Hand-over after the visit to the biscuit packer

The customer packs wrapped biscuits into plastic trays by hand and cannot staff the third shift. They need a floor-standing, two-axis pick-and-place tray loader with its own packet and tray conveyors. We expect to sell 30 a year to plants like this one.

**Product to handle**
- Packets: 132 x 58 x 22 mm, 30 g, delivered in single file. The wrapper's outfeed can hold back five packets and release them quickly.
- Trays: 220 x 166 mm, 50 mm high, three packets side by side at 72 mm pitch.
- Peak rate: 200 packets a minute. To treat the packets gently, the handling unit may make 5 to 25 cycles a minute.
- Later products: up to 10 kg lifted per cycle.

**Site**
- Space: 2.8 m along the line, 1.6 m deep and 1.7 m high, everything in motion included.
- The neighbouring machines carry product between 750 and 850 mm above the floor.
- Total mass no more than 400 kg, because of the mezzanine floor.
- Supply: 230 V single phase, 32 A, at most 6 kW. Compressed air at 6 bar.
- Dry hall, 0 to 40 °C. Equipment is wiped down, never hosed.
- The line's own guard surrounds the machine, and its switches must stop ours.

**Safety**
- Stop buttons at two places, at least 0.6 m above the floor.
- A stop, or a loss of power or air, must not drop packets.

**Service**
- The plant's own fitters must be able to tension conveyors and change a drive with hand tools.

**Cost**
- Build cost of no more than €35,000 at 30 a year. The customer will not pay towards tooling.

# The design

### Nine packets at a time
At 25 cycles a minute, 200 packets a minute means eight per cycle. Trays hold three, so I lift nine into three trays. That needs 22.2 cycles a minute, or 2.7 s each.

Nine packets weigh only 0.27 kg, so the later 10 kg load sizes the arm. I allow about 8 kg for wrist and head, and 10 m/s² of horizontal acceleration.

### An arm behind the lanes
Lifted clear, the cup lips are at 893 mm and the wrist 306 mm higher. A delta robot would have 0.5 m left under the 1.7 m limit for its arms, motors and portal. A gantry fits, but puts guides above open trays and posts in front of the lanes. I choose an arm that stands behind both lanes and reaches over them.

The upper arm is 445 mm and the forearm 550 mm. The lanes' middles are 283 mm apart. Between them the upper arm swings only from about 75° to 113°, and the crank stays between 3° and 13°.

### Two motors, both at the shoulder
An elbow gearmotor would put 15 kg on the moving arm. Instead both gearmotors face each other on the shoulder axis. The right one turns the upper arm. The left one turns a 175 mm crank, whose push link moves the forearm's tail.

A wrist motor would keep the cups level, but even the smallest drive used here weighs 4.9 kg, and it costs money. Two more parallelograms do it passively. Their anchor lies 160 mm from the shoulder at 39°, so the rear link never comes closer than 31° to lining up with it over the upper arm's 70° to 145°.

### What the two axes must deliver
- **Crank:** with the forearm level, 18 kg x 9.81 x 0.55 m = 97 N m. The forearm's own weight brings it to about 110 N m.
- **Upper arm:** at 145° the elbow is 0.365 m forward. About 29 kg there gives 104 N m, or some 120 N m with the arm itself.
- **Drives:** 4.8 N m x 50 = 240 N m before losses, rated here at 200 N m. Peaks are limited to 400 N m. That exceeds the reducer's rated 330 N m, so the maker must confirm it for short acceleration, or the limit comes down.
- **Brakes:** 10 N m x 50 = 500 N m.
- **Speed:** 150°/s needs 1,250 rpm from a 2,000 rpm motor.

The push link's lever shrinks to 175 x sin 148° = 93 mm at the end of travel, so peak torque pulls 4.3 kN there. Each link eye therefore has two 6002 bearings.

### Keeping the forearm square
The push link drives only the left forearm plate. A 35 mm elbow shaft, dowelled to both plates, carries half the torque across. With 10 kg its twist lets the right side drop about 0.5 mm at the wrist, or 1.2 mm along the row of cups, less than their 2 mm of press. The left plate has a 20 mm hole where it is bent most: 400 N m / 6.8 cm³ = 59 MPa. At the ends of travel the link's pull, which acts beside the plate, adds up to as much again, still about half the 240 MPa yield of 6061-T6. Fatigue at the dowel holes, over 32,000 cycles a day, has to be worked out before release and may call for a thicker plate.

The arm's plates and links are milled 6061, to keep moving mass down. Supports, base, crank and elbow plate are C45 steel, nickel-plated. They hold reducers, press fits and pins, and most of them do not travel far.

### Two trains of pockets
With one pocket belt, filling would stop whenever the cups pick. Two 50 mm belts side by side each carry nine pockets: one train fills while the other waits under the cups. Each shaft has one keyed pulley and one idler, so the belts move independently.

Trays ride on slats between dividers at 224 mm pitch, which is also the pitch of the cup groups. Pulleys have 56 teeth of 8 mm. Pocket pitch (72 mm) and slat pitch (56 mm) are whole numbers of teeth. The tray lane is 2,240 mm between shafts; two more bays would take the machine to 2.94 m, over the limit.

A lane drive gives 22 N m, or 309 N at the belt, with peaks of 841 N. The peak of 60 N m exceeds the gearbox's rated 50 N m, so it too needs the maker's word.

### Carrying belts up and back
Polyethylene strips carry pockets and slats on both runs. Over 0 to 40 °C they grow far more than the steel sides, so the upper strips are fixed at the middle and slotted elsewhere. The pockets hang off their belts' middles and twist them, so the packet lane's return strips start 110 mm from each shaft, with ramps.

### A cabinet that is also the base
Controls fit in the plinth under the lanes, which saves floor space. The frame is 40 x 40 x 3 mm 304 tube with a 3 mm deck. A 10 mm deck would stiffen it but add about 55 kg. Two rails under the deck carry the arm through four M12 screws.

### No tooling at 30 a year
The price aim rules out castings and moulds. The cabinet and the lanes' frames are 304, sawn or laser cut, folded and welded. Arm plates are milled from plate, and shafts and pins turned from bar. Wear strips are routed. Folded parts keep to simple bends, and milled ones to outlines of arcs and straight flanks. Motors, reducers, belts, pulleys, bearings, cups, ejector and controls are bought.

### Cables, hoses and stopping
Motor cables drop in loops and enter the deck through sealed membranes; those of the arm and tray motors lie in separate troughs for power and signals. Hoses pass through the left support, rise behind the upper arm and arch over the elbow, so they bend instead of rubbing.

The vacuum valve is open without current and the blow-off valve shut. A non-return valve holds the vacuum if air fails. A stop slows the drives under power and sets the brakes; after 0.3 s torque is cut.

### Building and servicing it
The cabinet is welded and fitted out first. Each lane is built aside and set on two bearers. The arm is closed round its shafts, bolted to the right support, then joined by the left support and crank. Supports are screwed to the base from the side, so either comes off with the base in place. Jack screws tension the belts in slots with 25 mm of travel. Coupling screws are reached through slots from below.

### Check against the brief
- **200 packets a minute, 5 to 25 cycles:** to be tested. A swing takes about 0.4 s, but a pocket train needs 1,926 mm / 1.87 m/s = 1.03 s plus ramps to change over. Under 1.7 s remains to fill nine pockets, so the top rate relies on the outfeed's buffer.
- **10 kg:** met for static torque on both axes, and for lift if all nine cups seal (690 N at 85 kPa); acceleration to be tested.
- **Packets and trays:** met, with 5 mm at each end of a packet. Trays have 1.25 mm clearance along and 2 mm across.
- **Space:** met. Length 2.49 m with dividers turning, depth 1.44 m, height 1.55 m at the extreme of arm travel.
- **Carrying height:** met, 792 mm.
- **400 kg:** met by estimate, 320 kg.
- **230 V, 32 A, 6 kW:** motors total 4.25 kW rated, but their limits of torque and speed allow 5.9 kW before losses. The controller must stagger the peaks; peak draw to be tested.
- **Air at 6 bar:** met; the ejector works at 5 bar.
- **0 to 40 °C:** tray strips need up to 3.7 mm at their end screws for 20 °C either way, and have 3.75 mm; return strips need 0.73 mm and have 0.75 mm. That leaves nothing for errors of position, so the slots and the return strips' screw holes must be longer; cabinet cooling to be tested.
- **Wiping down:** met for the stainless, anodised and nickel-plated parts. The blackened pins, reducer housings, circlips and high-strength screws need a film of oil, which wiping takes off, so their finish must change, and the louvred vents rule out hosing.
- **Guard switches:** met, through a socket into the safety relay.
- **Stop buttons:** met, two at 670 mm.
- **Packets held:** valves do this; holding time without air to be tested, and a vacuum reservoir added if leaks drop packets.
- **Hand-tool service:** met for belt tension and motors. An 8 mm pin must first lock the arm or crank to its support, as the brake leaves with the motor. To change either arm reducer, the left support and crank must come off first.
- **€35,000:** not costed; prices and shop hours must be added up before release. Two arm motors, passive levelling and untooled parts serve it.

Known weak spots:
- At the drives' peak torque the stop pins take up to 4.8 kN, or about 280 MPa in bending, so their C45 must be quenched and tempered. They must be replaced after a full-speed crash.
- The axes' full ranges are not free in every combination; the controller must keep the head off the lanes.
- Cups stand at 68 mm pitch, so the outer ones land 4 mm off a packet's middle.
- The tray lane overhangs its left bearer by more than a metre; its sway is to be tested, and a strut fitted if it is too great.

design.py (build123d, millimetres) builds the pieces and their assembly, and ends with product, the parts list, where each made piece names the folder of its shop programs. Its other words: bodies: what moves as one, the first standing still; joins: how the copies of a body hold; joints: a tree, each at 0 in the pose drawn; stops: copies that meet at the end of a range; loops: pins that close a linkage; couples: gears, screws, belts and cables; cables: drawn only; order: each copy with the way it comes from, and how far; show: about six seconds of the product at work; bends: pressed aside as the other moves; yearly: how many are made in a year; spec: the ratings, loads, sizes and flows of such a product; drives: what moves each axis; tools: tool points with their payload; unit: two parts of one bought reducer or screw; tolerances: datums, sizes and fits that matter, by piece. Part 1 of 5:

FILE: design.py
"""Two-axis pick-and-place tray loader: cabinet, packet collator, tray lane and parallelogram arm with nine cups."""

import math
from contextlib import contextmanager

from build123d import *


# ---------------------------------------------------------------- sizes
# Threads and their holes
G18 = 9.728  # ISO 228 G1/8
PITCH = {3: 0.5, 4: 0.7, 5: 0.8, 6: 1, 8: 1.25, 10: 1.5, 12: 1.75, 16: 2, G18: 0.907}
CORE = {3: 2.5, 4: 3.3, 5: 4.2, 6: 5, 8: 6.8, 10: 8.5, 12: 10.2, 16: 14, G18: 8.8}
CLEAR = {3: 3.4, 4: 4.5, 5: 5.5, 6: 6.6, 8: 9, 10: 11, 12: 13.5}
COUNTERBORE = {6: (11, 6.5), 8: (14, 8.5), 10: (18, 11)}
SOCKET_HEAD = {3: (5.5, 2.5), 4: (7, 3), 5: (8.5, 4), 6: (10, 5), 8: (13, 6), 10: (16, 8), 12: (18, 10)}  # ISO 4762: head, key
BUTTON_HEAD = {4: (7.6, 2.2, 2.5), 5: (9.5, 2.75, 3), 6: (10.5, 3.3, 4)}  # ISO 7380: head, height, key
LEAD = 0.5  # lead-in chamfer of seats and spigots
SLIP = 0.03  # comes off a shaft that is pushed in by hand
TIGHT, DOWEL_TIGHT = 0.012, 0.02  # interference of a bearing's ring (k5, J7), and what a dowel's hole is reamed under size
PLATE_TIGHT, PLATE_BAND = 0.02, "JS6"  # 42 N6: the elbow plate's seat, where the tilt reverses
BEARINGS = {"6002": (15, 32, 9, 20.4), "6004": (20, 42, 12, 27), "6203": (17, 40, 12, 24.4), "3004": (20, 42, 16, 27)}  # ISO 15: bore, outside, width, inner ring

# Cabinet
CAB_L, CAB_D, CAB_LOW, DECK = 1150, 900, 93, 558
WALL_T, TOP_T, FLOOR_T, PANEL_T, PANEL_D = 2, 3, 1.5, 1.5, 20
TUBE, TUBE_WALL, TUBE_R, FOOT_PLATE_T = 40, 3, 5, 16  # welded frame
FRAME_L, FRAME_D, FRAME_TOP = CAB_L - 2 * WALL_T, CAB_D - 2 * PANEL_D, DECK - TOP_T
POST_X, POST_YS = (FRAME_L - TUBE) / 2, (PANEL_D + TUBE / 2, CAB_D - PANEL_D - TUBE / 2)
RAIL_ZS = (CAB_LOW + TUBE / 2, FRAME_TOP - TUBE / 2)
FLOOR_Z, FOOT_OFFSET = CAB_LOW + TUBE, 4
UPRIGHT_ZS = (FLOOR_Z + FLOOR_T, FRAME_TOP - TUBE)
PANEL_H, PANEL_SCREW_XS, PANEL_SCREW_DROP = 460, (-500, 0, 500), 8
PANEL_Z = CAB_LOW + PANEL_H / 2
PANEL_SCREWS = [(x, z - PANEL_SCREW_DROP - PANEL_Z) for x in PANEL_SCREW_XS for z in RAIL_ZS]
HOOK_X, HOOK_T, HOOK_HOLE, HOOK_LOW, HOOK_H, HOOK_NOSE = 300, 3, 16, -7.6, 8, 4  # a panel hangs in the top rail while its screws are out
VENT, VENT_AT, FAN, FAN_T, FAN_HOLES, FAN_BORE = 150, (715, 437), 120, 38, 105, 114
ISOLATOR_AT, ISOLATOR_HOLES, ISOLATOR_BODY = (705, 279), 48, 46
WALL_HOLE, WALL_HOLE_Z, WALL_HOLE_YS = 32, 177, (90, 168, 702, 760, 818)
GUARD_AT = (200, 450)  # socket in the left wall for the switches of the line's guard
PLUG_AT = (250, 700, 28)  # the mains plug lies under the cabinet
RIVET_NUT_D, RIVET_NUT_L, RIVET_NUT_NECK = 9, 12, TUBE_WALL  # M6, as set
CORD, GRIP_AT, GRIP_L, GRIP_W, GRIP_PLATE_T = 13, (470, 754), 42, 30, 3  # 3 x 4 mm2 cord in a DIN 3015 clamp on the floor
JAW_H, JAW_SINK, JAW_SCREW = 16.5, 8, 13
WALL_STUDS, PANEL_STUD = ((640, 250), (590, 250), (800, 270)), (400, 0)  # earth studs
TROUGH_XS, TROUGH_YS, TROUGH_W, TROUGH_H = {"signal": 340, "power": 400}, (190, 500), 50, 35  # cable troughs on the floor, left and right

# Stands on the deck for two control stations and the air set: heights are measured from the deck
STAND_T, STAND_FOOT = 3, 35
STATION_W, STATION_YS, STATION_D, STATION_SCREW_YS = 68, (18, 136), 53, (32, 122)
GLAND_Y, GLAND_Z, RESET_Y, START_Y, STOP_Y, BUTTON_D, BUTTON_SINK = 8, 30, 46, 76, 112, 22, 14  # IEC 60947-5-1 buttons, all over 600 from the floor
LEFT_STATION, REAR_STATION_X = (-473, 620), 530
AIR_X, AIR_W, AIR_H, PORT_Y, PORT_OUT = -435, 210, 165, 100, 24
REGULATOR_X, VALVES_X, AIR_SCREW, AIR_HALF, VALVE_OUTLETS = 50, -55, 25, 40, (12, 32)
GAUGE_AT, GAUGE, GAUGE_L = (VALVES_X, 50), 30, 35  # the vacuum switch

# Sealed cable entries: the hole in the sheet, and x, y and diameter of each cable that pierces the membrane
TWIN = ((-4.5, 0, 6), (4.5, 0, 5))
ENTRIES = {
    "Right motor entry": (40, ((7, -7, 9), (7, 7, 7), (-7, -6, 6), (-7, 6, 5))),
    "Left motor entry": (32, ((6, 0, 9), (-6, 0, 7))),
    "Twin entry": (25, TWIN),
    "Sensor entry": (25, ((-6, 0, 4), (0, 0, 4), (6, 0, 4))),
    "Eye entry": (16, ((0, 0, 4),)),
    "Station entry": (16, ((0, 0, 7),)),
    "Foot grommet": (9, ((0, 0, 6),)),
}
LOOP_PORTS, MAINS_PORTS = ((0, -4.5, 7), (0, 4.5, 7)), ((GRIP_AT[1] - WALL_HOLE_YS[3], 0, CORD), (7, 0, 7))  # in the right wall
DECK_ENTRIES = {  # kind, x, y and turn; all lie over bare floor
    "right motors": ("Right motor entry", 502, 600, 0),
    "left motor": ("Left motor entry", -330, 620, 0),
    "rear belt": ("Twin entry", 513, 78, 0),
    "front belt": ("Twin entry", -513, 78, 180),
    "air": ("Twin entry", -382, 790, 180),
    "sensors": ("Sensor entry", -385, 260, 0),
    "eye": ("Eye entry", -30, 585, 0),
    "station": ("Station entry", LEFT_STATION[0] - GLAND_Z, LEFT_STATION[1], 0),
}

# Bearers
BEARER_X, BEARER_W, BEARER_H, BEARER_WALL, BEARER_R, BEARER_L = 452, 80, 50, 3, 6, 520
NOTCH_W, NOTCH_DEEP, BEARER_SCREW = 152, 26, 45
PAD_L, PAD_W, PAD_T = 60, 24, 8

# Lanes: sizes about the middle of a lane, at the height of its shafts
ARM_X = 280  # where the trays are loaded
LANE_Z, PACKET_Y, TRAY_Y = 713, 137, 420
PACKET_X, PACKET_SPAN, TRAY_X, TRAY_SPAN = 0, 1380, -425, 2240
LANE_HALF, SIDE_T, SIDE_R, SIDE_SHORT = 80, 3, 4, 77
SIDE_TOP, SIDE_KINK, SIDE_KICK, SIDE_LIP, SIDE_FOOT = 67, -58, 22, 18, 24
SIDE_LOW = DECK + BEARER_H + PAD_T - LANE_Z
LANE_IN = LANE_HALF - SIDE_T
FOOT_SCREW_Y = 87
CLIP_X, CLIP_L, CLIP_ZS, DROP_XS = 595, 16, (18, 11.5), (506, 526)  # a packet motor's two cables run inside the front side's foot, clear of the belts
BEARER_Y = PANEL_D + BEARER_L / 2
BEARER_SCREW_YS = [lane + s * BEARER_SCREW for lane in (PACKET_Y, TRAY_Y) for s in (-1, 1)]
PAD_YS = [lane + s * (LANE_HALF + SIDE_KICK - PAD_W / 2) for lane in (PACKET_Y, TRAY_Y) for s in (-1, 1)]
LANE_SCREW_YS = [lane + s * FOOT_SCREW_Y for lane in (PACKET_Y, TRAY_Y) for s in (-1, 1)]
WINDOW_L, WINDOW_H = 300, 68
PACKET_WINDOWS, TRAY_WINDOWS = (-252, 252), (-690, -230, 230, 690)
PACKET_CROSS, TRAY_CROSS = (0,), (-460, 460)  # inner cross plates
PACKET_BRACKETS, TRAY_BRACKETS, BRACKET_Z = (110, 333), (165, 600, 775), 51
PACKET_STRIP_SCREWS, TRAY_STRIP_SCREWS = (-590, -295, 0, 295, 590), (-1000, -500, 0, 500, 1000)
STRIP_W, STRIP_T, STRIP_OVER, STRIP_SCREW_Y = 19, 10, 52, 69
STRIP_SINK, STRIP_SINK_W, STRIP_FLOAT = 4, 8.5, 7  # the middle screw fixes a strip, and it grows along slots under the others
RETURN_L, RETURN_W, RETURN_T, RETURN_SCREW, RETURN_LEDGE = 800, 23, 14, 200, 16  # strips that carry the lower run
PACKET_RETURN_L, RETURN_END_W = 1160, 12  # the packet lane's reach on toward the pulleys, with narrow ends
PACKET_RETURNS, TRAY_RETURNS = [(0, 84)], [(-BEARER_X, 88), (BEARER_X, 88)]  # x of each strip's middle, y of its screws
TAKEUP_XS, TAKEUP_Z, TAKEUP_IN, TAKEUP_OUT = (103, 163), 30, 20, 5
PLATE_T, PLATE_H, PLATE_NOSE, PLATE_TAIL, PLATE_BORE, PLATE_PCD = 15, 90, 42, 185, 52, 64
CROSS_T, CROSS_H, CROSS_FROM_AXIS, JACK_Y = 8, 96, 275, 67
HOUSING_D, HOUSING_T = 80, 10
MOUNT_D, MOUNT_W, MOUNT_L, MOUNT_FLOOR = 116, 90, 70, 8
MOUNT_SLOT_Z, MOUNT_SLOT_L, MOUNT_SLOT_W = 36, 44, 12
COUPLING_Z, COUPLING_L, COUPLING_HUB = MOUNT_FLOOR + 2, 54, 20
CLAMP_SLOT_ZS = (COUPLING_Z + COUPLING_HUB / 2, COUPLING_Z + COUPLING_L - COUPLING_HUB / 2)  # a slot under each hub of the coupling
SHAFT_D, SHAFT_HALF, SHAFT_END, SHAFT_DRIVE, PULLER_THREAD = 25, LANE_IN - PLATE_T, 86, 110, 12
KEY_W, KEY_H, KEY_L, KEY_DEEP = 8, 7, 90, 4  # DIN 6885 A 8 x 7
TEETH, TOOTH_PITCH, PULLEY_R, PULLEY_FLANGE_R, PULLEY_W = 56, 8, 70.6, 75, 58  # HTD 8M
TOOTH_H, TOOTH_W, BELT_BODY, BELT_BACKING, TOOTH_FREE = 3.4, 5, 2.2, 3, 28  # HTD 8M: the teeth sink into the pulley, the body and its backing lie on it
BELT_W, BELT_T, INSERT_H, INSERT_Y, TWIN_Y = 50, BELT_BODY + BELT_BACKING, 1.7, 11, 31
PITCH_R, CARRIER_R = TEETH * TOOTH_PITCH / 2 / math.pi, PULLEY_R + BELT_T + INSERT_H
POCKET_PITCH, POCKETS, POCKET_W, POCKET_L, POCKET_WALL_L, POCKET_H, POCKET_T = 72, 9, 64, 144, 128, 24, 1
POCKET_EAR = 24  # along the lane
SENSOR_X, SENSOR_TOP, SENSOR_D, SENSOR_L, SENSOR_NUT_T, PEEP_HOLE = -495, 65, 12, 45, 4, 10  # home sensors under both belts' outer rows of inserts, and an eye between the belts
SHELF_Z, SHELF_W, SHELF_T, SHELF_OVER, SENSOR_EXIT = 38, 110, 3, 15, (-450, -20)
TRAIN_XS = (-410, ARM_X)  # middles of the two trains of pockets
SLAT_PITCH, SLATS_A_TRAY, SLAT_W, SLAT_L, SLAT_T, DIVIDER_L, DIVIDER_H = 56, 4, 32, 156, 1.5, 136, 46
TRAY_PITCH = SLAT_PITCH * SLATS_A_TRAY  # also from one group of three pockets or cups to the next
TRAYS, EMPTY_BAYS = 3, 6
DIVIDER_X = ARM_X - (TRAYS / 2 + EMPTY_BAYS) * TRAY_PITCH + SLAT_T / 2  # upright of the first divider on the upper run; the trays stand under the cups
TRAY_H, TRAY_WALL, TRAY_SKIRT, WELL_W, WELL_L, WELL_DRAFT = 50, 0.8, 12, 65, 152, 3
SLATS = round((2 * TRAY_SPAN + TEETH * TOOTH_PITCH) / SLAT_PITCH)
SLAT_SPOTS = [DIVIDER_X - TRAY_X - SLAT_W / 2 + k * SLAT_PITCH for k in range(SLATS)]
BRACKET_W, BRACKET_T, BRACKET_LOW, BRACKET_TOP, RAIL_SCREW_Y = 30, 22, 40, 80, 96
BRACKET_STEP, BRACKET_STEP_Z = 4, 62
RAIL_T, RAIL_FOOT = 2, 103
PACKET_RAIL, PACKET_RAIL_Y, PACKET_RAIL_LEDGE, PACKET_RAIL_TOP, PACKET_RAIL_SCREWS = (-465, 645), 71, 89, 102, (-110, 333)
TRAY_RAIL_Y, TRAY_RAIL_TOP = 85, 124
LONG_RAIL, LONG_RAIL_SCREWS = (-1043, 1043), (-775, -165, 775)
BACK_RAIL, BACK_RAIL_SCREWS, EYE_X = (-1043, 275), (-775, 165), -395  # in the rear side's own frame
EYE_Z, EYE_SCREW = 102, 16
PACKET_H, CUP_PRESS = 22, 2
PICK_Z, PLACE_Z, CLEAR_Z = LANE_Z + CARRIER_R + POCKET_T + PACKET_H - CUP_PRESS, LANE_Z + CARRIER_R + 32, LANE_Z + 180  # heights of the cups' lips

# Lane drives: 80 mm servo on a planetary gearbox with an 80 mm pilot
GEAR_FLANGE, GEAR_FLANGE_T, GEAR_PILOT, GEAR_PCD, GEAR_L, LANE_RATIO = 90, 12, 80, 100, 105, 10
SERVO, SERVO_PILOT, SERVO_PCD, SERVO_PLUGS = 80, 70, 90, (-60, -100)

# Arm: x is measured from the arm's middle plane, angles from the rear toward the top
AXIS = (850, 817)
UPPER, FORE, CRANK, LEVEL, ANCHOR = 445, 550, 175, 120, 160
UPPER_ANGLE, CRANK_ANGLE, ANCHOR_ANGLE, HORN, HORN_ANGLE = 82, 0.5, 39, 118, 106
FORE_ANGLE = 180 + CRANK_ANGLE
ARM_T, FORE_T, ARM_IN, ARM_GAP, SHIM = 20, 15, 128, 8, 1
A1_RANGE, A2_RANGE, ELBOW_RANGE = (70, 145), (-15, 45), (33, 148)  # the last is the angle between upper arm and forearm, A1 less A2
ARM_OUT, FORE_OUT = ARM_IN + ARM_T, ARM_IN - SHIM
FORE_IN, SIDE_IN = FORE_OUT - FORE_T, ARM_OUT + ARM_GAP
HUB_R, ELBOW_R, FORE_R, LINK_R, LOBE_R, CRANK_R, SUPPORT_R = 50, 28, 27, 22, 20, 55, 72
MAIN_D, MAIN_FLANGE_D, MAIN_FLANGE_T, OUTPUT_PCD, OUTPUT_PILOT, DOWEL = 48, 96, 18, 72, 40, 6
CROSS_SHAFT_D, COLLAR_D, COLLAR_T, PIN_D, PIN_SPIGOT, CAP_D, CAP_T = 35, 54, 6, 15, 14.5, 26, 3
BEARING_CAP_T, ELBOW_CAP_D, FORE_EDGE = 4.5, 38, 1.5
ELBOW_LIP, ELBOW_DOWEL_R, ELBOW_DOWEL_ANGLE = 3, 21.5, 30
PLATE_LIP = ARM_T - BEARINGS["3004"][2]
STOP_R, LUG_R, BUFFER_D, BUFFER_L, OVERRUN = 110, 14, 32, 18, 3  # lugs meet buffers this many degrees beyond each end of A1 and A2
MASTER_R, MASTER_D = 90, 8
ELBOW_BUFFER_D, ELBOW_BUFFER_H, ELBOW_BUFFER_STUD = 15, 10, 6  # the forearm's tail lands on it at 151 degrees
PIN_THREAD, ELBOW_THREAD, WRIST_THREAD = 15, 15, 17  # depths
CIRCLIP_T, CIRCLIP_W, CIRCLIP_GAP, GROOVE_D, GROOVE_W = 1.2, 3.2, 9, 33.7, 1.3  # DIN 472 32 x 1.2 between the two bearings of a link's eye
SEAT_START = ARM_T - 2 * BEARINGS["6002"][2] - GROOVE_W  # from a link's face to its first bearing
GROOVE_Z = SEAT_START + BEARINGS["6002"][2]
BRACE_T, BRACE_RIB, BRACE_INSET = 12, 18, 28
ARM_BRACE, ARM_BRACE_SCREWS, TIE_BAR_T, TIE_BAR_W, TIE_BAR_SCREWS = (62, 320), (80, 284), 16, 40, (-82, 0, 82)
TIE_BAR_AT = ARM_BRACE[1] + TIE_BAR_T / 2
FORE_BRACE, FORE_BRACE_SCREWS = (70, 360), (90, 215, 340)
REDUCER_PILOT, REDUCER_FLANGE, REDUCER_PCD, REDUCER_L, ARM_RATIO = 110, 138, 127, 158, 50
REDUCER_STEPS = (44, 94, 124)  # ends of the bearing housing, the gear case and the neck
REDUCER_BARREL, OIL_PLUG_D, OIL_PLUG_T, OIL_PLUG_Z, OIL_PLUG_ANGLES = 115, 8, 4, 27, (5, 35)
OUTPUT_PROUD = ARM_GAP + ARM_T  # from the reducer's flange to its output face
MOTOR, MOTOR_PILOT, MOTOR_PCD, MOTOR_SOCKETS = 130, 110, 145, ((-66, 66), (-166, 60))
PLUG_L = 62
BASE_T, BASE_YS = 25, (685, 880)
BASE_BOLT_XS, BASE_BOLT_YS = (140, 370), (705, 820)
SUPPORT_FOOT, SUPPORT_LIFT, SUPPORT_SCREW_YS, SUPPORT_DOWEL_YS = (725, 880), 1, (740, 803, 866), (772, 834)
HOSE_Y, HOSE_Z, HOSE_HOLE, HOSE_RISE_X = 812, 605, 22, 220  # the hoses pass through the left support
SUPPORT_XS = (ARM_X - SIDE_IN - OUTPUT_PROUD, ARM_X + SIDE_IN)  # inner faces
TIE_Y, TIE_Z, TIE_H, TIE_SCREWS = 772, 645, 110, (-40, 40)
BASE_MIDDLE = DECK + BASE_T / 2

# Wrist and cup head: heights are measured from the wrist shaft
POST_R, POST_LOW, POST_SCREW_Y, POST_SEAT = 23, -98, 12, 8
BLOCK_X, BLOCK_W, BLOCK_SCREW_Y = 113, 50, 14
BLOCK_TOP = POST_LOW - ARM_T
BAR_L, BAR_W, BAR_T, BAR_TOP, BAR_END_SCREW = 670, 50, 12, -212, 12
BAR_LOW = BAR_TOP - BAR_T
COVER_T, COVER_HALF, COVER_TOP, COVER_KINK, COVER_MOUTH, END_T, END_LID = 1.5, 57, -158, -191, 30, 2, 36
BOX_GAP, BOX_LOW, BOX_SCREW_ZS = (-20, 90), -185, (-148, -175)
CUP_PITCH = 68
CUP_XS = [g * TRAY_PITCH + k * CUP_PITCH for g in (-1, 0, 1) for k in (-1, 0, 1)]
MIDDLE_CUPS, OUTER_CUPS = CUP_XS[1::3], CUP_XS[0::3] + CUP_XS[2::3]
LAST_CUPS = (CUP_XS[0], CUP_XS[3], CUP_XS[8])  # each ends a line of three
STEM_AF, STEM_LOW, STEM_PORT, STEM_FOOT_T, STEM_FOOT_SCREW, CUP_H = 18, -277, 21, 6, 16, 29
TEE_Y, TEE_HALF, TUBE_X, TUBE_Y, TUBE_PITCH = 22, 19, 96, -72, 6.5
FITTING_L = 18
MANIFOLD_XS, MANIFOLD_W, MANIFOLD_H, MANIFOLD_PORTS, EJECTOR_X, EJECTOR_H = (-70, 84), 30, 22, (8, 28, 48, 68), -38, 28
EJECTOR_SCREWS = ((-20, -10), (20, 10))
GALLERY_Z = 9
EJECTOR_PORTS = ((6, 4), (20, -4))
BUNDLE = ((-4, 0, 4), (4, 0, 4), (0, 5.8, 3))  # blow-off, supply and sensing hoses in section: x, y, radius
MANIFOLD_SCREWS = [(EJECTOR_X + x, y) for x, y in EJECTOR_SCREWS]

# Control plate behind the front panel
UPRIGHT_Y, CONTROL_T, CONTROL_L, CONTROL_ZS, CONTROL_SCREW_ZS = 300, 4, 950, (185, 510), (210, 485)
CONTROL_Y = UPRIGHT_Y - TUBE / 2 - CONTROL_T
DIN_XS, DIN_Z, DIN_SCREW_XS = (-290, 430), 250, (-270, 0, 420)  # EN 60715 TS 35 x 7.5
EARTH_AT = (160, 198)
BOARD_AT, BOARD_L, BOARD_W, BOARD_T, BOARD_HOLES, BOARD_LIFT = (-225, 440), 100, 70, 1.6, (90, 60), 10
BOARD_EDGE, BOARD_SUPPLY, BOARD_INPUTS, BOARD_OUTPUTS = 28, -33, 22, (10, -28)  # its terminals; an output for each brake
MOUTH_H, MOUTH_OUT = 4, 4.6  # where a wire enters a terminal
SCREWED = {  # width, height, depth, and where each copy hangs
    "Arm servo drive": (70, 150, 170, [(320, 415), (230, 415)]),
    "Lane servo drive": (50, 150, 150, [(140, 415), (65, 415), (-10, 415)]),
    "Mains filter": (45, 120, 50, [(400, 415)]),
    "Braking resistor": (40, 140, 25, [(-95, 415)]),
}
CLIPPED = {
    "Circuit breaker": (36, 82, 72, [390]),
    "Contactor": (45, 78, 86, [325, 255]),
    "Mains terminals": (100, 56, 46, [160]),
    "Control breaker": (18, 82, 72, [15]),
    "Power supply": (40, 110, 115, [60]),
    "Safety relay": (23, 99, 112, [-30]),
    "Motion controller": (110, 90, 90, [-115]),
    "Low voltage terminals": (60, 56, 46, [-220]),
    "Line terminals": (30, 56, 46, [-272]),
}
EAR = 7  # a unit's screws stand this far beyond its case
LOOM_Y, FLOOR_RUN = 70, FLOOR_Z + 11  # where the cables run
CORE_D = 5  # H07V-K 6 mm2, for all that lies behind the 32 A breaker alone

PX, NX, PY, NY, UP, DOWN = (1, 0, 0), (-1, 0, 0), (0, 1, 0), (0, -1, 0), (0, 0, 1), (0, 0, -1)
ON = (Align.CENTER, Align.CENTER, Align.MIN)
UNDER = (Align.CENTER, Align.CENTER, Align.MAX)


# ---------------------------------------------------------------- sketches and hole features
def polar(length, angle, start=(0, 0)):
    return (start[0] + length * math.cos(math.radians(angle)), start[1] + length * math.sin(math.radians(angle)))


def circle_of(diameter, count):
    """Places on a bolt circle, set evenly to both sides of the X axis."""
    return [polar(diameter / 2, (k + 0.5) * 360 / count) for k in range(count)]


def square_of(a, b=None):
    return [(i * a / 2, j * (b or a) / 2) for i in (-1, 1) for j in (-1, 1)]


def both(values):
    return sorted(s * v for v in values for s in (-1, 1))


def facing(point, way, x=None):
    """A place at point whose Z looks along way."""
    return Plane(origin=point, z_dir=way, x_dir=x or (PY if abs(way[0]) > 0.9 else PX)).location


def outline(corners):
    """A face through corners (x, y); a third number rounds that corner, or chamfers it if negative."""
    spots, runs = [Vector(c[0], c[1]) for c in corners], []
    for k, (p, c) in enumerate(zip(spots, corners)):
        u, v, size = (spots[k - 1] - p).normalized(), (spots[(k + 1) % len(spots)] - p).normalized(), c[2] if len(c) > 2 else 0
        half = math.radians(u.get_angle(v)) / 2
        back = size / math.tan(half) if size > 0 else -size
        runs.append((p + u * back, p + (u + v).normalized() * (size / math.sin(half) - size), p + v * back, size))
    edges = []
    for (a, middle, b, size), following in zip(runs, runs[1:] + runs[:1]):
        if size:
            edges.append(Edge.make_three_point_arc(a, middle, b) if size > 0 else Edge.make_line(a, b))
        if (following[0] - b).length > 1e-6:
            edges.append(Edge.make_line(b, following[0]))
    face = Face(Wire(edges))
    return face if face.normal_at().Z > 0 else -face


def lobed(circles):
    """A face whose edge runs anticlockwise round circles (x, y, r); a negative radius is a hollow."""
    ways = [math.degrees(math.atan2(b[1] - a[1], b[0] - a[0]) - math.acos((a[2] - b[2]) / math.dist(a[:2], b[:2]))) for a, b in zip(circles, circles[1:] + circles[:1])]
    edges = []
    for k, (a, b) in enumerate(zip(circles, circles[1:] + circles[:1])):
        before, after = ways[k - 1], ways[k]
        if a[2]:
            turn = (after - before) % 360 - 360 * (a[2] < 0)
            edges.append(Edge.make_three_point_arc(*(polar(a[2], before + turn * f, a) for f in (0, 0.5, 1))))
        edges.append(Edge.make_line(polar(a[2], after, a), polar(b[2], after, b)))
    return Face(Wire(edges))


def folded(line, t, r):
    """The section of a bent sheet: line is one of its faces, the metal lies to its left, r is the inside radius."""
    spots = [Vector(*p) for p in line]
    lefts = [Vector(0, 0, 1).cross((b - a).normalized()) for a, b in zip(spots, spots[1:])]
    near, far = [], []
    for p, a, b in zip(spots, lefts[:1] + lefts, lefts + lefts[-1:]):
        turn, q = a.cross(b).Z, p + (a + b) * (t / (1 + a.dot(b)))
        radii = (0, 0) if abs(turn) < 1e-6 else (r + t, r) if turn > 0 else (r, r + t)
        near.append((p.X, p.Y, radii[0]))
        far.append((q.X, q.Y, radii[1]))
    return outline(near + far[::-1])


def along_x(section, start, end, mode=Mode.ADD):
    """Extrudes a (y, z) section from x = start to x = end."""
    extrude(section.moved(Plane.YZ.offset(start).location), end - start, dir=PX, mode=mode)


def along_y(section, start, end, mode=Mode.ADD):
    """Extrudes an (x, z) section from y = start to y = end."""
    extrude(section.moved(Plane.XZ.offset(-start).location), end - start, dir=PY, mode=mode)


def along_z(section, start, end, mode=Mode.ADD):
    extrude(section.moved(Pos(0, 0, start)), end - start, dir=UP, mode=mode)


def turned(corners, mode=Mode.ADD):
    """Revolves the profile (r, z) about Z, at each of the current places."""
    add(Solid.revolve(outline(corners).moved(Plane.XZ.location), 360, Axis.Z), mode=mode)


def on_face(z, spots):
    return Locations(*[(x, y, z) for x, y in spots])


def under_face(z, spots):
    return Locations(*[facing((x, y, z), DOWN) for x, y in spots])


def hole(d, depth, lead=0):
    mouth = [(d / 2 + lead, 0), (d / 2, -lead)] if lead else [(d / 2, 0)]
    turned([(0, 0), *mouth, (d / 2, -depth), (0, -depth)], Mode.SUBTRACT)


def drilled(d, depth):
    turned([(0, 0), (d / 2, 0), (d / 2, -depth), (0, -depth - 0.3 * d)], Mode.SUBTRACT)


def tapped(m, depth):
    """A blind thread, drilled three pitches deeper."""
    hole(m, depth)
    drilled(CORE[m], depth + math.ceil(3 * PITCH[m]))


def counterbored(m, depth):
    hole(CLEAR[m], depth)
    hole(*COUNTERBORE[m])


def countersunk(m, depth, sink=0.0):
    r, rim = CLEAR[m] / 2, 1.12 * m + sink
    turned([(0, 0), (rim, 0), (r, r - rim), (r, -depth), (0, -depth)], Mode.SUBTRACT)


def octagon(size, corner):
    return outline([(i * size / 2, j * size / 2, corner) for i, j in ((1, 1), (-1, 1), (-1, -1), (1, -1))])


def rectangle(x0, x1, y0, y1, corner=0):
    return outline([(x0, y0, corner), (x1, y0, corner), (x1, y1, corner), (x0, y1, corner)])


# ---------------------------------------------------------------- cabinet
def tube(length, w=TUBE, h=TUBE, wall=TUBE_WALL, r=TUBE_R):
    """A length of hollow section along X, about its middle."""
    along_x(rectangle(-w / 2, w / 2, -h / 2, h / 2, r), -length / 2, length / 2)
    along_x(rectangle(wall - w / 2, w / 2 - wall, wall - h / 2, h / 2 - wall, r - wall), -length / 2, length / 2, Mode.SUBTRACT)


def make_post():
    with BuildPart() as post:
        tube(FRAME_TOP - CAB_LOW - FOOT_PLATE_T)
    return post.part


def make_long_rail():
    with BuildPart() as rail:
        tube(FRAME_L - 2 * TUBE)
        with Locations(*[facing((x, -TUBE / 2, -PANEL_SCREW_DROP), NY) for x in PANEL_SCREW_XS]):
            hole(RIVET_NUT_D, TUBE_WALL)
        with Locations(*[facing((x, -TUBE / 2, 0), NY) for x in both([HOOK_X])]):
            hole(HOOK_HOLE, TUBE_WALL)
    return rail.part


def cross_rail(screw, ys):
    """X of a cross rail points to the rear; its screws pass through the lower wall and bear on the upper one."""
    with BuildPart() as rail:
        tube(FRAME_D - 2 * TUBE)
        with on_face(TUBE / 2, [(y - CAB_D / 2, 0) for y in ys]):
            hole(CLEAR[screw], TUBE_WALL)
        with under_face(-TUBE / 2, [(y - CAB_D / 2, 0) for y in ys]):
            hole(SOCKET_HEAD[screw][0] + 3, TUBE_WALL)
    return rail.part


def make_end_rail():  # vented for welding
    with BuildPart() as rail:
        tube(FRAME_D - 2 * TUBE)
        with under_face(-TUBE / 2, [(0, 0)]):
            hole(5, TUBE_WALL)
    return rail.part


def make_bearer_rail():
    return cross_rail(6, BEARER_SCREW_YS)


def make_arm_rail():
    return cross_rail(12, BASE_BOLT_YS)


def make_upright():
    with BuildPart() as upright:
        tube(UPRIGHT_ZS[1] - UPRIGHT_ZS[0])
        with on_face(TUBE / 2, [(z - sum(UPRIGHT_ZS) / 2, 0) for z in CONTROL_SCREW_ZS]):
            hole(RIVET_NUT_D, TUBE_WALL)
    return upright.part


def make_foot_plate():
    with BuildPart() as plate:
        Box(TUBE, TUBE, FOOT_PLATE_T, align=ON)
        with Locations((FOOT_OFFSET, 0, FOOT_PLATE_T)):
            hole(16, FOOT_PLATE_T)
    return plate.part


def make_floor():
    with BuildPart() as floor:
        with BuildSketch():
            Rectangle(FRAME_L, FRAME_D)
            with Locations(*square_of(FRAME_L, FRAME_D)):
                Rectangle(2 * TUBE + 2, 2 * TUBE + 2, mode=Mode.SUBTRACT)
        extrude(amount=FLOOR_T)
    return floor.part


def make_top_plate():
    with BuildPart() as top:
        along_z(rectangle(-CAB_L / 2, CAB_L / 2, PANEL_D, CAB_D - PANEL_D, 1), 0, TOP_T)
        with on_face(TOP_T, [(x, y) for x in both([BEARER_X]) for y in BEARER_SCREW_YS]):
            hole(8, TOP_T)
        with on_face(TOP_T, [(x, y) for x in BASE_BOLT_XS for y in BASE_BOLT_YS]):
            hole(15, TOP_T)
        for name, x, y, _ in DECK_ENTRIES.values():
            with on_face(TOP_T, [(x, y)]):
                hole(ENTRIES[name][0], TOP_T)
    return top.part


def side_wall(holes):
    """X runs to the rear and Y up; holes: (diameter, places)."""
    fan = [(VENT_AT[0] + y, VENT_AT[1] + z) for y, z in square_of(FAN_HOLES)]
    with BuildPart() as wall:
        along_z(rectangle(PANEL_D, CAB_D - PANEL_D, CAB_LOW, FRAME_TOP, 1), 0, WALL_T)
        for d, spots in [(FAN_BORE, [VENT_AT]), (5, fan), *holes]:
            with on_face(WALL_T, spots):
                hole(d, WALL_T)
    return wall.part


def make_right_wall():
    screws = [(ISOLATOR_AT[0] + y, ISOLATOR_AT[1] + z) for y, z in square_of(ISOLATOR_HOLES)]
    return side_wall([(ISOLATOR_BODY + 2, [ISOLATOR_AT]), (5, screws), (WALL_HOLE, [(y, WALL_HOLE_Z) for y in WALL_HOLE_YS])])


def make_left_wall():
    return side_wall([(16.5, [GUARD_AT])])


def make_panel():
    a, b, bend = FRAME_L / 2, PANEL_H / 2, 2 * PANEL_T
    with BuildPart() as panel:
        along_x(folded([(-b, PANEL_D - 0.5), (-b, 0), (b, 0), (b, PANEL_D - 0.5)], PANEL_T, PANEL_T), bend - a, a - bend)
        along_y(folded([(-a, PANEL_D - 0.5), (-a, 0), (a, 0), (a, PANEL_D - 0.5)], PANEL_T, PANEL_T), bend - b, b - bend)
        with on_face(PANEL_T, PANEL_SCREWS):
            hole(7.5, PANEL_T)
    return panel.part


def make_panel_boss():
    with BuildPart() as boss:
        turned([(3.75, 0), (7, 0), (7, PANEL_D - PANEL_T, -0.3), (3.75, PANEL_D - PANEL_T)])
    return boss.part


def make_panel_hook():
    """X points from the panel into the rail, Y is the height from the rail's middle."""
    throat, top = PANEL_D - PANEL_T + TUBE_WALL + 1, HOOK_LOW + HOOK_H
    tip, nose = throat + 5, HOOK_LOW - HOOK_NOSE
    with BuildPart() as hook:
        along_z(outline([(0, HOOK_LOW - 8), (10, HOOK_LOW), (throat, HOOK_LOW), (throat, nose, 1), (tip, nose, 1), (tip, top, 2), (10, top), (0, top + 8)]), -HOOK_T / 2, HOOK_T / 2)
    return hook.part


def make_cable_trough():
    w, length = TROUGH_W / 2, TROUGH_YS[1] - TROUGH_YS[0]
    with BuildPart() as trough:
        along_y(folded([(-w, TROUGH_H), (-w, 0), (w, 0), (w, TROUGH_H)], FLOOR_T, FLOOR_T), -length / 2, length / 2)
        fillet(trough.edges().filter_by(Axis.X).group_by(Axis.Z)[-1], 10)
    return trough.part


def make_foot_pad():
    with BuildPart() as pad:
        turned([(0, 0), (40, 0, 2), (40, 12, 4), (20, 25, 8), (7, 25), (7, 12), (0, 12)])
    return pad.part


def make_foot_stem():
    with BuildPart() as stem:
        turned([(0, 12), (7, 12), (7, 25), (10, 25), (10, 31), (8, 31), (8, 125, -1), (0, 125)])
        with BuildSketch(Plane.XY.offset(31)):
            RegularPolygon(10, 6, major_radius=False)
        extrude(amount=11)
    return stem.part


def make_vent():
    louvres, base = 13, 14
    pitch = VENT / louvres
    with BuildPart() as vent:
        Box(VENT, VENT, base, align=ON)
        for k in range(louvres):
            y = k * pitch - VENT / 2
            along_x(outline([(y + 3, base), (y + pitch, base), (y + 1.5, base + 8), (y, base + 8)]), -VENT / 2, VENT / 2)
        with Locations(*[(0, k * pitch - VENT / 2 + 1.5, 0) for k in range(2, louvres - 1)]):
            Box(92, 3, base, align=ON, mode=Mode.SUBTRACT)
        with under_face(0, square_of(FAN_HOLES)):
            hole(4, 12)
    return vent.part


def make_fan():
    with BuildPart() as fan:
        along_z(octagon(FAN, 5), 0, FAN_T)
        with Locations((0, 0, FAN_T)):
            hole(FAN_BORE, FAN_T)
        with on_face(FAN_T, square_of(FAN_HOLES)):
            hole(CLEAR[4], FAN_T)
        Cylinder(24, FAN_T - 3, align=ON)
        with PolarLocations(40, 4):
            Box(38, 5, 3, align=ON)
        with Locations(*[Rot(0, 0, 72 * k) * Pos(38, 0, 20) * Rot(40, 0, 0) for k in range(5)]):
            Box(32, 30, 1.5)
    return fan.part


def make_isolator():
    with BuildPart() as isolator:
        along_z(octagon(66, 4), 0, 12)
        turned([(0, -60), (ISOLATOR_BODY / 2, -60), (ISOLATOR_BODY / 2, 0), (31, 0), (31, 22), (34, 24), (33, 38, 1), (26, 38), (26, 12), (0, 12)])
        with Locations((0, 0, 12)):
            hole(8, 32)
        with Locations((-17.5, -10, 12), (10, 17.5, 12)):  # the knob's stops
            Cylinder(2, 3, align=ON)
        with under_face(0, square_of(ISOLATOR_HOLES)):
            hole(4, 10)
    return isolator.part


def make_isolator_knob():
    with BuildPart() as knob:
        turned([(0, -19.9), (3.95, -19.9), (3.95, 12.1), (10, 12.1), (10, 16), (25.5, 16), (25.5, 41, 2), (0, 41)])
        along_z(rectangle(-8, 8, 0, 24), 12.1, 16)
        along_x(outline([(-24, 39), (23, 39), (21, 49, 4), (-24, 56, 3)]), -6, 6)
    return knob.part


def stand(width, high, screws):
    """An angle welded to the deck: Y is up, and Z points out of the face that carries the units."""
    along_x(folded([(high, 0), (0, 0), (0, -STAND_FOOT)], STAND_T, SIDE_R), -width / 2, width / 2)
    with on_face(0, screws):
        hole(CLEAR[4], STAND_T)


STATION_SCREWS = [(0, y) for y in STATION_SCREW_YS]
AIR_SCREWS = [(x, 0) for x in both([AIR_SCREW])]
AIR_STAND_SCREWS = [(x + u, PORT_Y) for x in (REGULATOR_X, VALVES_X) for u, _ in AIR_SCREWS]


def make_station_stand():
    with BuildPart() as angle:
        stand(STATION_W, STATION_YS[1], STATION_SCREWS)
        fillet(angle.edges().filter_by(Axis.Z).group_by(Axis.Y)[-1], 6)
    return angle.part


def make_air_stand():
    with BuildPart() as angle:
        stand(AIR_W, AIR_H, AIR_STAND_SCREWS)
        fillet(angle.edges().filter_by(Axis.Z).group_by(Axis.Y)[-1], 6)
        along_z(octagon(GAUGE + 0.4, 0).moved(Pos(*GAUGE_AT)), -STAND_T, 0, Mode.SUBTRACT)
    return angle.part


def make_control_station():
    with BuildPart() as station:
        along_z(rectangle(-STATION_W / 2, STATION_W / 2, *STATION_YS, 6), 0, STATION_D)
        with Locations(facing((0, GLAND_Y, GLAND_Z), PY)):
            Cylinder(10, STATION_YS[0] - GLAND_Y, align=ON)
        with on_face(STATION_D, [(0, y) for y in (RESET_Y, START_Y, STOP_Y)]):
            hole(BUTTON_D, BUTTON_SINK)
        with under_face(0, STATION_SCREWS):
            hole(4, 10)
    return station.part


def button(head):
    with BuildPart() as knob:
        turned([(0, -BUTTON_SINK), (BUTTON_D / 2, -BUTTON_SINK), (BUTTON_D / 2, 0), (14.5, 0), (14.5, 10, -1), *head])
    return knob.part


def make_stop_button():
    return button([(9, 10), (9, 18), (20, 18), (20, 26, 3), (8, 31), (0, 31)])


def make_push_button():
    return button([(11.5, 10), (11.5, 8.5), (0, 8.5)])


def make_guard_socket():
    with BuildPart() as socket:
        turned([(0, -20), (7, -20), (7, -12), (8, -12), (8, 0), (10, 0), (10, 4), (7, 4), (7, 12), (5.5, 12), (5.5, 5), (0, 5)])
    return socket.part


def make_filter_regulator():
    """The air comes in at +X, and passes the shut-off valve, then the filter and regulator."""
    middle = AIR_HALF / 2
    with BuildPart() as unit:
        along_z(rectangle(-AIR_HALF, AIR_HALF, -20, 20, 3), 0, 2 * PORT_OUT)
        with Locations(facing((-middle, 0, PORT_OUT), PY)):  # bowl with its drain, and the pressure knob
            turned([(0, -92), (3, -92), (3, -80), (18, -80, 10), (18, 22), (15, 22), (15, 55, 3), (0, 55)])
        with Locations(facing((middle, 20, PORT_OUT), PY)):  # the valve's handle
            Cylinder(15, 8, align=ON)
            Box(8, 36, 22, align=ON)
        with on_face(2 * PORT_OUT, [(-middle, 0)]):  # gauge
            Cylinder(14, 10, align=ON)
        with Locations(facing((AIR_HALF, 0, PORT_OUT), PX)):
            turned([(4, 0), (7, 0), (7, 14), (4, 14)])
        with under_face(0, AIR_SCREWS):
            hole(4, 10)
    return unit.part


def make_solenoid_valves():
    with BuildPart() as valves:
        along_z(rectangle(-AIR_HALF, AIR_HALF, -12, 12, 2), 0, 44)
        with Locations(*[(0, 12, z) for z in VALVE_OUTLETS]):
            Box(2 * AIR_HALF, 26, 18, align=(Align.CENTER, Align.MIN, Align.CENTER))
        with under_face(0, AIR_SCREWS):
            hole(4, 10)
    return valves.part


def make_vacuum_switch():
    half = [(GAUGE / 2 + 0.8, -STAND_T - 0.05), (GAUGE / 2, -STAND_T - 6)]
    with BuildPart() as switch:
        along_z(octagon(GAUGE + 6, 2), 0, 8)
        along_z(octagon(GAUGE, 1), -GAUGE_L, 0)
        along_y(outline(half + [(-x, z) for x, z in half[::-1]]), -5, 5)
    return switch.part


def grommet(bore, ports, t, face):
    """Snaps into a sheet t thick; its membrane closes the hole, and seals and grips each cable (x, y, diameter) that pierces it."""
    r = bore / 2
    with BuildPart() as seal:
        turned([(0, -t - 2), (r + 1, -t - 2), (r + 1, -t), (r, -t), (r, 0), (r + 3, 0), (r + 3, 3, 1.5), *face])
        for x, y, d in ports:
            with Locations((x, y, 3)):
                hole(d, t + 5)
    return seal.part


def make_entry(name):  # flat on top, so that nothing collects on it
    return grommet(*ENTRIES[name], TOP_T, [(0, 3)])


def make_wall_grommet(ports):
    r = WALL_HOLE / 2 - 2.5
    return grommet(WALL_HOLE, ports, WALL_T, [(r, 3, 1), (r, -1), (0, -1)])


def make_mains_plug():
    with BuildPart() as plug:
        turned([(0, 0), (12, 0), (16, 30), (28, 45), (28, 105), (24, 105), (24, 145), (0, 145)])
    return plug.part


def make_rivet_nut():  # without its rim and the bulge behind the wall
    with BuildPart() as nut:
        turned([(3.5, 0), (3.5, -RIVET_NUT_NECK), (3, -RIVET_NUT_NECK), (3, -RIVET_NUT_L), (RIVET_NUT_D / 2, -RIVET_NUT_L, -LEAD), (RIVET_NUT_D / 2, 0)])
    return nut.part


def make_grip_plate():
    with BuildPart() as plate:
        Box(GRIP_W, GRIP_L, GRIP_PLATE_T, align=ON)
        with on_face(GRIP_PLATE_T + JAW_SINK - 0.5, [(0, y) for y in both([JAW_SCREW])]):
            Cylinder(5.4, JAW_SINK, align=UNDER)
            hole(6, GRIP_PLATE_T + JAW_SINK)
    return plate.part


def make_cord_grip():  # one of its two jaws
    with BuildPart() as jaw:
        Box(GRIP_W, GRIP_L, JAW_H, align=ON)
        Cylinder(CORD / 2, GRIP_W, rotation=(0, 90, 0), mode=Mode.SUBTRACT)
        with on_face(JAW_H, [(0, y) for y in both([JAW_SCREW])]):
            hole(CLEAR[6], JAW_H)
            hole(11, JAW_SINK)
    return jaw.part


def make_earth_stud():
    with BuildPart() as stud:
        turned([(0, 0), (6, 0), (6, 2), (3, 2), (3, 14, -LEAD), (0, 14)])
    return stud.part


def make_bearer():
    """X runs to the rear; the notches let the returning pockets and dividers pass."""
    top, low = BEARER_H / 2, -BEARER_H / 2
    with BuildPart() as bearer:
        tube(BEARER_L, BEARER_W, BEARER_H, BEARER_WALL, BEARER_R)
        with on_face(top, [(y - BEARER_Y, 0) for y in (PACKET_Y, TRAY_Y)]):
            Box(NOTCH_W, BEARER_W, NOTCH_DEEP, align=UNDER, mode=Mode.SUBTRACT)
        with on_face(top, [(y - BEARER_Y, 0) for y in LANE_SCREW_YS]):
            hole(7.5, BEARER_WALL)
        with under_face(low, [(y - BEARER_Y, 0) for y in LANE_SCREW_YS]):
            hole(20, BEARER_WALL)
        with under_face(low, [(y - BEARER_Y, 0) for y in BEARER_SCREW_YS]):
            hole(CLEAR[6], BEARER_WALL)
    return bearer.part


def make_bearer_pad():
    with BuildPart() as pad:
        along_z(rectangle(-PAD_L / 2, PAD_L / 2, -PAD_W / 2, PAD_W / 2, 2), 0, PAD_T)
        with on_face(PAD_T, [(0, LANE_HALF + SIDE_KICK - PAD_W / 2 - FOOT_SCREW_Y)]):
            hole(8, PAD_T)
    return pad.part


# ---------------------------------------------------------------- lanes
def return_screws(strips):
    return [(x + u, -y) for x, y in strips for u in both([RETURN_SCREW])]


def side_plate(span, windows, brackets, strip_screws, returns, feet, foot_holes=(), web_holes=()):
    """The front side of a lane, in the lane's frame; turned half round it is the rear side. The holes for cables are (diameter, places)."""
    half, out = span / 2 - SIDE_SHORT, -LANE_HALF - SIDE_KICK
    section = [(SIDE_LIP - LANE_HALF, SIDE_TOP), (-LANE_HALF, SIDE_TOP), (-LANE_HALF, SIDE_KINK), (out, SIDE_KINK - SIDE_KICK), (out, SIDE_LOW), (out + SIDE_FOOT, SIDE_LOW)]
    with BuildPart() as side:
        along_x(folded(section, SIDE_T, SIDE_R), -half, half)
        with BuildSketch(Plane.XZ.offset(LANE_HALF)):
            with Locations(*[(x, 1) for x in windows]):
                SlotOverall(WINDOW_L, WINDOW_H)
            with Locations(*[(x, z) for x in both([span / 2 - x + (TAKEUP_OUT - TAKEUP_IN) / 2 for x in TAKEUP_XS]) for z in both([TAKEUP_Z])]):
                SlotCenterToCenter(TAKEUP_IN + TAKEUP_OUT, CLEAR[8])
        extrude(amount=-SIDE_T, mode=Mode.SUBTRACT)
        for d, spots in [(CLEAR[6], [(x, BRACKET_Z) for x in both(brackets)]), *web_holes]:
            with Locations(*[facing((x, -LANE_HALF, z), NY) for x, z in spots]):
                hole(d, SIDE_T)
        with on_face(SIDE_TOP, [(x, -STRIP_SCREW_Y) for x in strip_screws]):
            hole(4, SIDE_T)
        for d, xs in [(CLEAR[6], feet), *foot_holes]:
            with under_face(SIDE_LOW, [(x, -FOOT_SCREW_Y) for x in both(xs)]):
                hole(d, SIDE_T)
        with under_face(SIDE_LOW, return_screws(returns)):
            hole(CLEAR[5], SIDE_T)  # leaves a return strip room to grow
    return side.part


def packet_side(**holes):
    return side_plate(PACKET_SPAN, PACKET_WINDOWS, PACKET_BRACKETS, PACKET_STRIP_SCREWS, PACKET_RETURNS, [BEARER_X], **holes)


def make_packet_side():
    return packet_side(foot_holes=[(CLEAR[4], [CLIP_X]), (ENTRIES["Foot grommet"][0], DROP_XS)])


def make_rear_packet_side():
    return packet_side(web_holes=[(ENTRIES["Sensor entry"][0], [(-SENSOR_EXIT[0], SENSOR_EXIT[1])])])


def make_tray_side():
    return side_plate(TRAY_SPAN, TRAY_WINDOWS, TRAY_BRACKETS, TRAY_STRIP_SCREWS, TRAY_RETURNS, [BEARER_X - TRAY_X, BEARER_X + TRAY_X])


def make_cable_clip():
    with BuildPart() as clip:
        along_x(outline([(-7, 0), (7, 0), (7, 23, -2), (-7, 23, -6.5)]), -CLIP_L / 2, CLIP_L / 2)
        for z, (_, _, d) in zip(CLIP_ZS, TWIN):
            with Locations(facing((CLIP_L / 2, 0, z), PX)):
                hole(d, CLIP_L)
        with under_face(0, [(0, 0)]):
            hole(4, 7)
    return clip.part


SENSOR_SPOTS = [(SENSOR_X, y) for y in (-TWIN_Y - INSERT_Y, 0, TWIN_Y + INSERT_Y)]


def make_sensor_shelf():  # in the packet lane's frame
    root, tip, w = CROSS_FROM_AXIS - PACKET_SPAN / 2, SENSOR_X - SHELF_OVER, SHELF_W / 2
    with BuildPart() as shelf:
        along_z(outline([(tip, -w, 6), (root, -w), (root, w), (tip, w, 6)]), 0, SHELF_T)
        with on_face(SHELF_T, SENSOR_SPOTS):
            hole(SENSOR_D + 0.5, SHELF_T)
    return shelf.part

def make_barrel_sensor():
    with BuildPart() as sensor:
        turned([(0, -SENSOR_L), (SENSOR_D / 2, -SENSOR_L, -1), (SENSOR_D / 2, 0, -LEAD), (0, 0)])
    return sensor.part


def make_cross_plate():
    with BuildPart() as plate:
        along_z(rectangle(-LANE_IN, LANE_IN, -CROSS_H / 2, CROSS_H / 2, 1), 0, CROSS_T)
        with on_face(CROSS_T, [(x, 0) for x in both([JACK_Y])]):
            hole(8, CROSS_T)
    return plate.part


def make_bearing_plate():
    """X points from the shaft to the middle of the lane."""
    h = PLATE_H / 2
    with BuildPart() as plate:
        along_z(outline([(-PLATE_NOSE, -h, -14), (PLATE_TAIL, -h, 2), (PLATE_TAIL, h, 2), (-PLATE_NOSE, h, -14)]), -PLATE_T, 0)
        hole(PLATE_BORE, PLATE_T, LEAD)
        with on_face(0, circle_of(PLATE_PCD, 4)):
            hole(6, PLATE_T)
        with on_face(0, [(x, y) for x in TAKEUP_XS for y in both([TAKEUP_Z])]):
            hole(8, PLATE_T)
    return plate.part


def bearing_spigot():
    """The profile from the shoulder of a 6004 seat round to the root of the spigot."""
    _, outside, width, _ = BEARINGS["6004"]
    r = (PLATE_BORE - SLIP) / 2
    return [(18, width + 0.2 - PLATE_T), (outside / 2, width + 0.2 - PLATE_T), (outside / 2, -PLATE_T, -LEAD), (r, -PLATE_T, -LEAD), (r, 0)]


def make_bearing_housing():
    with BuildPart() as housing:
        turned([*bearing_spigot(), (HOUSING_D / 2, 0, -0.3), (HOUSING_D / 2, HOUSING_T, -1), (11, HOUSING_T, -LEAD), (11, -1), (18, -1)])
        with on_face(HOUSING_T, circle_of(PLATE_PCD, 4)):
            counterbored(6, HOUSING_T)
    return housing.part


def make_drive_mount():
    """Y is up; a key reaches the coupling's clamp screws through the two lower slots."""
    with BuildPart() as mount:
        turned([*bearing_spigot(), (MOUNT_D / 2, 0, -LEAD), (MOUNT_D / 2, MOUNT_L, -LEAD), (GEAR_PILOT / 2, MOUNT_L, -LEAD), (GEAR_PILOT / 2, MOUNT_FLOOR), (18, MOUNT_FLOOR)])
        with Locations(*[(x, 0, 0) for x in both([MOUNT_W / 2 + 10])]):
            Box(20, MOUNT_D, MOUNT_L, align=ON, mode=Mode.SUBTRACT)
        with BuildSketch(Plane.XZ.offset(-MOUNT_D / 2)):
            with Locations((0, MOUNT_SLOT_Z)):
                SlotOverall(MOUNT_SLOT_L, MOUNT_SLOT_W)
        extrude(amount=MOUNT_D / 4, mode=Mode.SUBTRACT)
        with BuildSketch(Plane.XZ.offset(MOUNT_D / 2)):
            with Locations(*[(0, z) for z in CLAMP_SLOT_ZS]):
                SlotOverall(MOUNT_SLOT_L, MOUNT_SLOT_W)
        extrude(amount=-MOUNT_D / 4, mode=Mode.SUBTRACT)
        with on_face(MOUNT_FLOOR, circle_of(PLATE_PCD, 4)):
            hole(CLEAR[6], MOUNT_FLOOR)
        with on_face(MOUNT_L, circle_of(GEAR_PCD, 4)):
            tapped(6, 15)
    return mount.part


def lane_shaft(end):  # seats for two 6004 bearings and a DIN 6885 key
    """Z points to the drive, Y to the keyway."""
    bore, _, width, _ = BEARINGS["6004"]
    r, seat, loose, seat_end = (SHAFT_D - SLIP) / 2, (bore + TIGHT) / 2, (bore - SLIP) / 2, SHAFT_HALF + width
    halves = [[(r, SHAFT_HALF, -LEAD), (seat, SHAFT_HALF), (seat, seat_end), (loose, seat_end + 1), (loose, tip, -1), (0, tip)] for tip in (SHAFT_END, end)]
    with BuildPart() as shaft:
        turned([(c[0], -c[1], *c[2:]) for c in halves[0][::-1]] + halves[1])
        with BuildSketch(Plane.XZ.offset(KEY_DEEP - SHAFT_D / 2)):
            SlotOverall(KEY_L, KEY_W, rotation=90)
        extrude(amount=-KEY_H, mode=Mode.SUBTRACT)
        with Locations(facing((0, 0, -SHAFT_END), DOWN), (0, 0, end)):
            tapped(6, PULLER_THREAD)
    return shaft.part


def make_drive_shaft():
    return lane_shaft(SHAFT_DRIVE)


def make_tail_shaft():
    return lane_shaft(SHAFT_END)


def make_shaft_key():
    with BuildPart() as key:
        with BuildSketch(Plane.XZ.offset(KEY_DEEP - SHAFT_D / 2)):
            SlotOverall(KEY_L, KEY_W, rotation=90)
        extrude(amount=-KEY_H)
    return key.part


def pulley(bore):
    w, lip = PULLEY_W / 2, 3
    half = [(bore / 2, w + 1), (28, w + 1), (28, 12), (62, 12), (62, w), (PULLEY_FLANGE_R, w), (PULLEY_FLANGE_R, w - lip + 1), (PULLEY_R, w - lip)]
    turned(half + [(r, -z) for r, z in half[::-1]])
    with PolarLocations(PULLEY_R - 0.9, TEETH):
        Cylinder(2.6, 2 * (w - lip), mode=Mode.SUBTRACT)
    with on_face(12, circle_of(90, 6)):
        hole(26, 24)


def hub_keyway():
    along_z(rectangle(-KEY_W / 2, KEY_W / 2, 0, SHAFT_D / 2 + 3.3), -PULLEY_W, PULLEY_W, Mode.SUBTRACT)


def make_pulley():
    with BuildPart() as wheel:
        pulley(SHAFT_D)
        hub_keyway()
    return wheel.part


def make_idler():
    with BuildPart() as wheel:
        pulley(47)
        turned([(20, -18), (24, -18), (24, 18), (20, 18)])
    return wheel.part


def make_idler_hub():  # sleeve with the idler's two bearings
    half = [(SHAFT_D / 2, PULLEY_W / 2 + 1), (23.45, PULLEY_W / 2 + 1), (23.45, 18.05), (19, 18.05)]
    with BuildPart() as hub:
        turned(half + [(r, -z) for r, z in half[::-1]])
        hub_keyway()
    return hub.part


def on_belt(span, s):
    """The place of a carrier s along the pitch line, from the middle of the upper run toward the right."""
    turn, s = math.pi * PITCH_R, (s + span / 2) % (2 * span + 2 * math.pi * PITCH_R)
    back = s >= span + turn
    s -= back * (span + turn)
    angle = math.degrees(max(s - span, 0) / PITCH_R)
    return Rot(0, 180 * back, 0) * Pos(min(s, span) - span / 2, 0, 0) * Rot(0, angle, 0) * Pos(0, 0, CARRIER_R)


def train(middle):
    return [middle + g * TRAY_PITCH + k * POCKET_PITCH for g in (-1, 0, 1) for k in (-1, 0, 1)]


def insert_spots(span, spots):
    return [on_belt(span, s) * Pos(0, y, 0) for s in spots for y in both([INSERT_Y])]


def belt(span, spots):  # the teeth that sit in the pulleys' grooves are left out
    """A backed timing belt with a pair of threaded inserts for each carrier, set in a tooth."""
    teeth = [on_belt(span, spots[0] + k * TOOTH_PITCH).position for k in range(2 * span // TOOTH_PITCH + TEETH)]
    toothed = []
    for s in (1, -1):
        last = (-s * span / 2, s * PULLEY_R)
        for x in sorted((p.X for p in teeth if s * p.Z > 0 and abs(p.X) < span / 2 - TOOTH_FREE), reverse=s < 0):
            root, last, before = (x - s * TOOTH_W / 2, s * PULLEY_R), (x + s * TOOTH_W / 2, s * PULLEY_R), last
            toothed += [Edge.make_line(before, root), Edge.make_three_point_arc(root, (x, s * (PULLEY_R - TOOTH_H)), last)]
        end = (s * span / 2, s * PULLEY_R)
        toothed += [Edge.make_line(last, end), Edge.make_three_point_arc(end, (s * (span / 2 + PULLEY_R), 0), (end[0], -end[1]))]
    back = lobed([(x, 0, PULLEY_R + BELT_T) for x in both([span / 2])])
    with BuildPart() as band:
        along_y(Face(back.outer_wire(), [Wire(toothed)]), -BELT_W / 2, BELT_W / 2)
        with Locations(*insert_spots(span, spots)):
            Cylinder(4.5, INSERT_H + 1, align=UNDER)
            hole(4, 6)
    return band.part


def make_front_belt():
    return belt(PACKET_SPAN, train(TRAIN_XS[0]))


def make_rear_belt():
    return belt(PACKET_SPAN, train(TRAIN_XS[1]))


def make_tray_belt():
    return belt(TRAY_SPAN, SLAT_SPOTS)


def make_pocket():
    """Two ears stand out beyond the walls, to ride on the return strips; they are short, to stay under the rails as the pocket tips onto a pulley."""
    w = POCKET_W / 2
    with BuildPart() as pocket:
        along_y(folded([(-w, POCKET_H), (-w, 0), (w, 0), (w, POCKET_H)], POCKET_T, POCKET_T), -POCKET_WALL_L / 2, POCKET_WALL_L / 2)
        fillet(pocket.edges().filter_by(Axis.X).group_by(Axis.Z)[-1], 3)
        along_z(rectangle(-POCKET_EAR / 2, POCKET_EAR / 2, -POCKET_L / 2, POCKET_L / 2, 2), 0, POCKET_T)
        with on_face(POCKET_T, [(0, y - TWIN_Y) for y in both([INSERT_Y])]):
            hole(CLEAR[4], POCKET_T)
        with Locations((0, 0, POCKET_T)):
            hole(PEEP_HOLE, POCKET_T)  # for the packet eye
    return pocket.part


def make_slat():
    with BuildPart() as slat:
        along_z(rectangle(-SLAT_W / 2, SLAT_W / 2, -SLAT_L / 2, SLAT_L / 2, 2), 0, SLAT_T)
        with on_face(SLAT_T, [(0, y) for y in both([INSERT_Y])]):
            hole(CLEAR[4], SLAT_T)
    return slat.part


def make_divider():
    w = SLAT_W / 2
    with BuildPart() as divider:
        along_y(folded([(-w + 2, 0), (w, 0), (w, DIVIDER_H)], SLAT_T, SLAT_T), -DIVIDER_L / 2, DIVIDER_L / 2)
        fillet(divider.edges().filter_by(Axis.X).group_by(Axis.Z)[-1], 2)
        along_z(rectangle(-w, w - 2 * SLAT_T, -SLAT_L / 2, SLAT_L / 2, 2), 0, SLAT_T)
        with on_face(SLAT_T, [(0, y) for y in both([INSERT_Y])]):
            hole(CLEAR[4], SLAT_T)
    return divider.part


def ramped(half, width, t, nose, drop):
    """A strip along X with a lead-in at each end."""
    along_y(outline([(-half, 0), (half, 0), (half, t - drop), (half - nose, t), (nose - half, t), (-half, t - drop)]), -width / 2, width / 2)
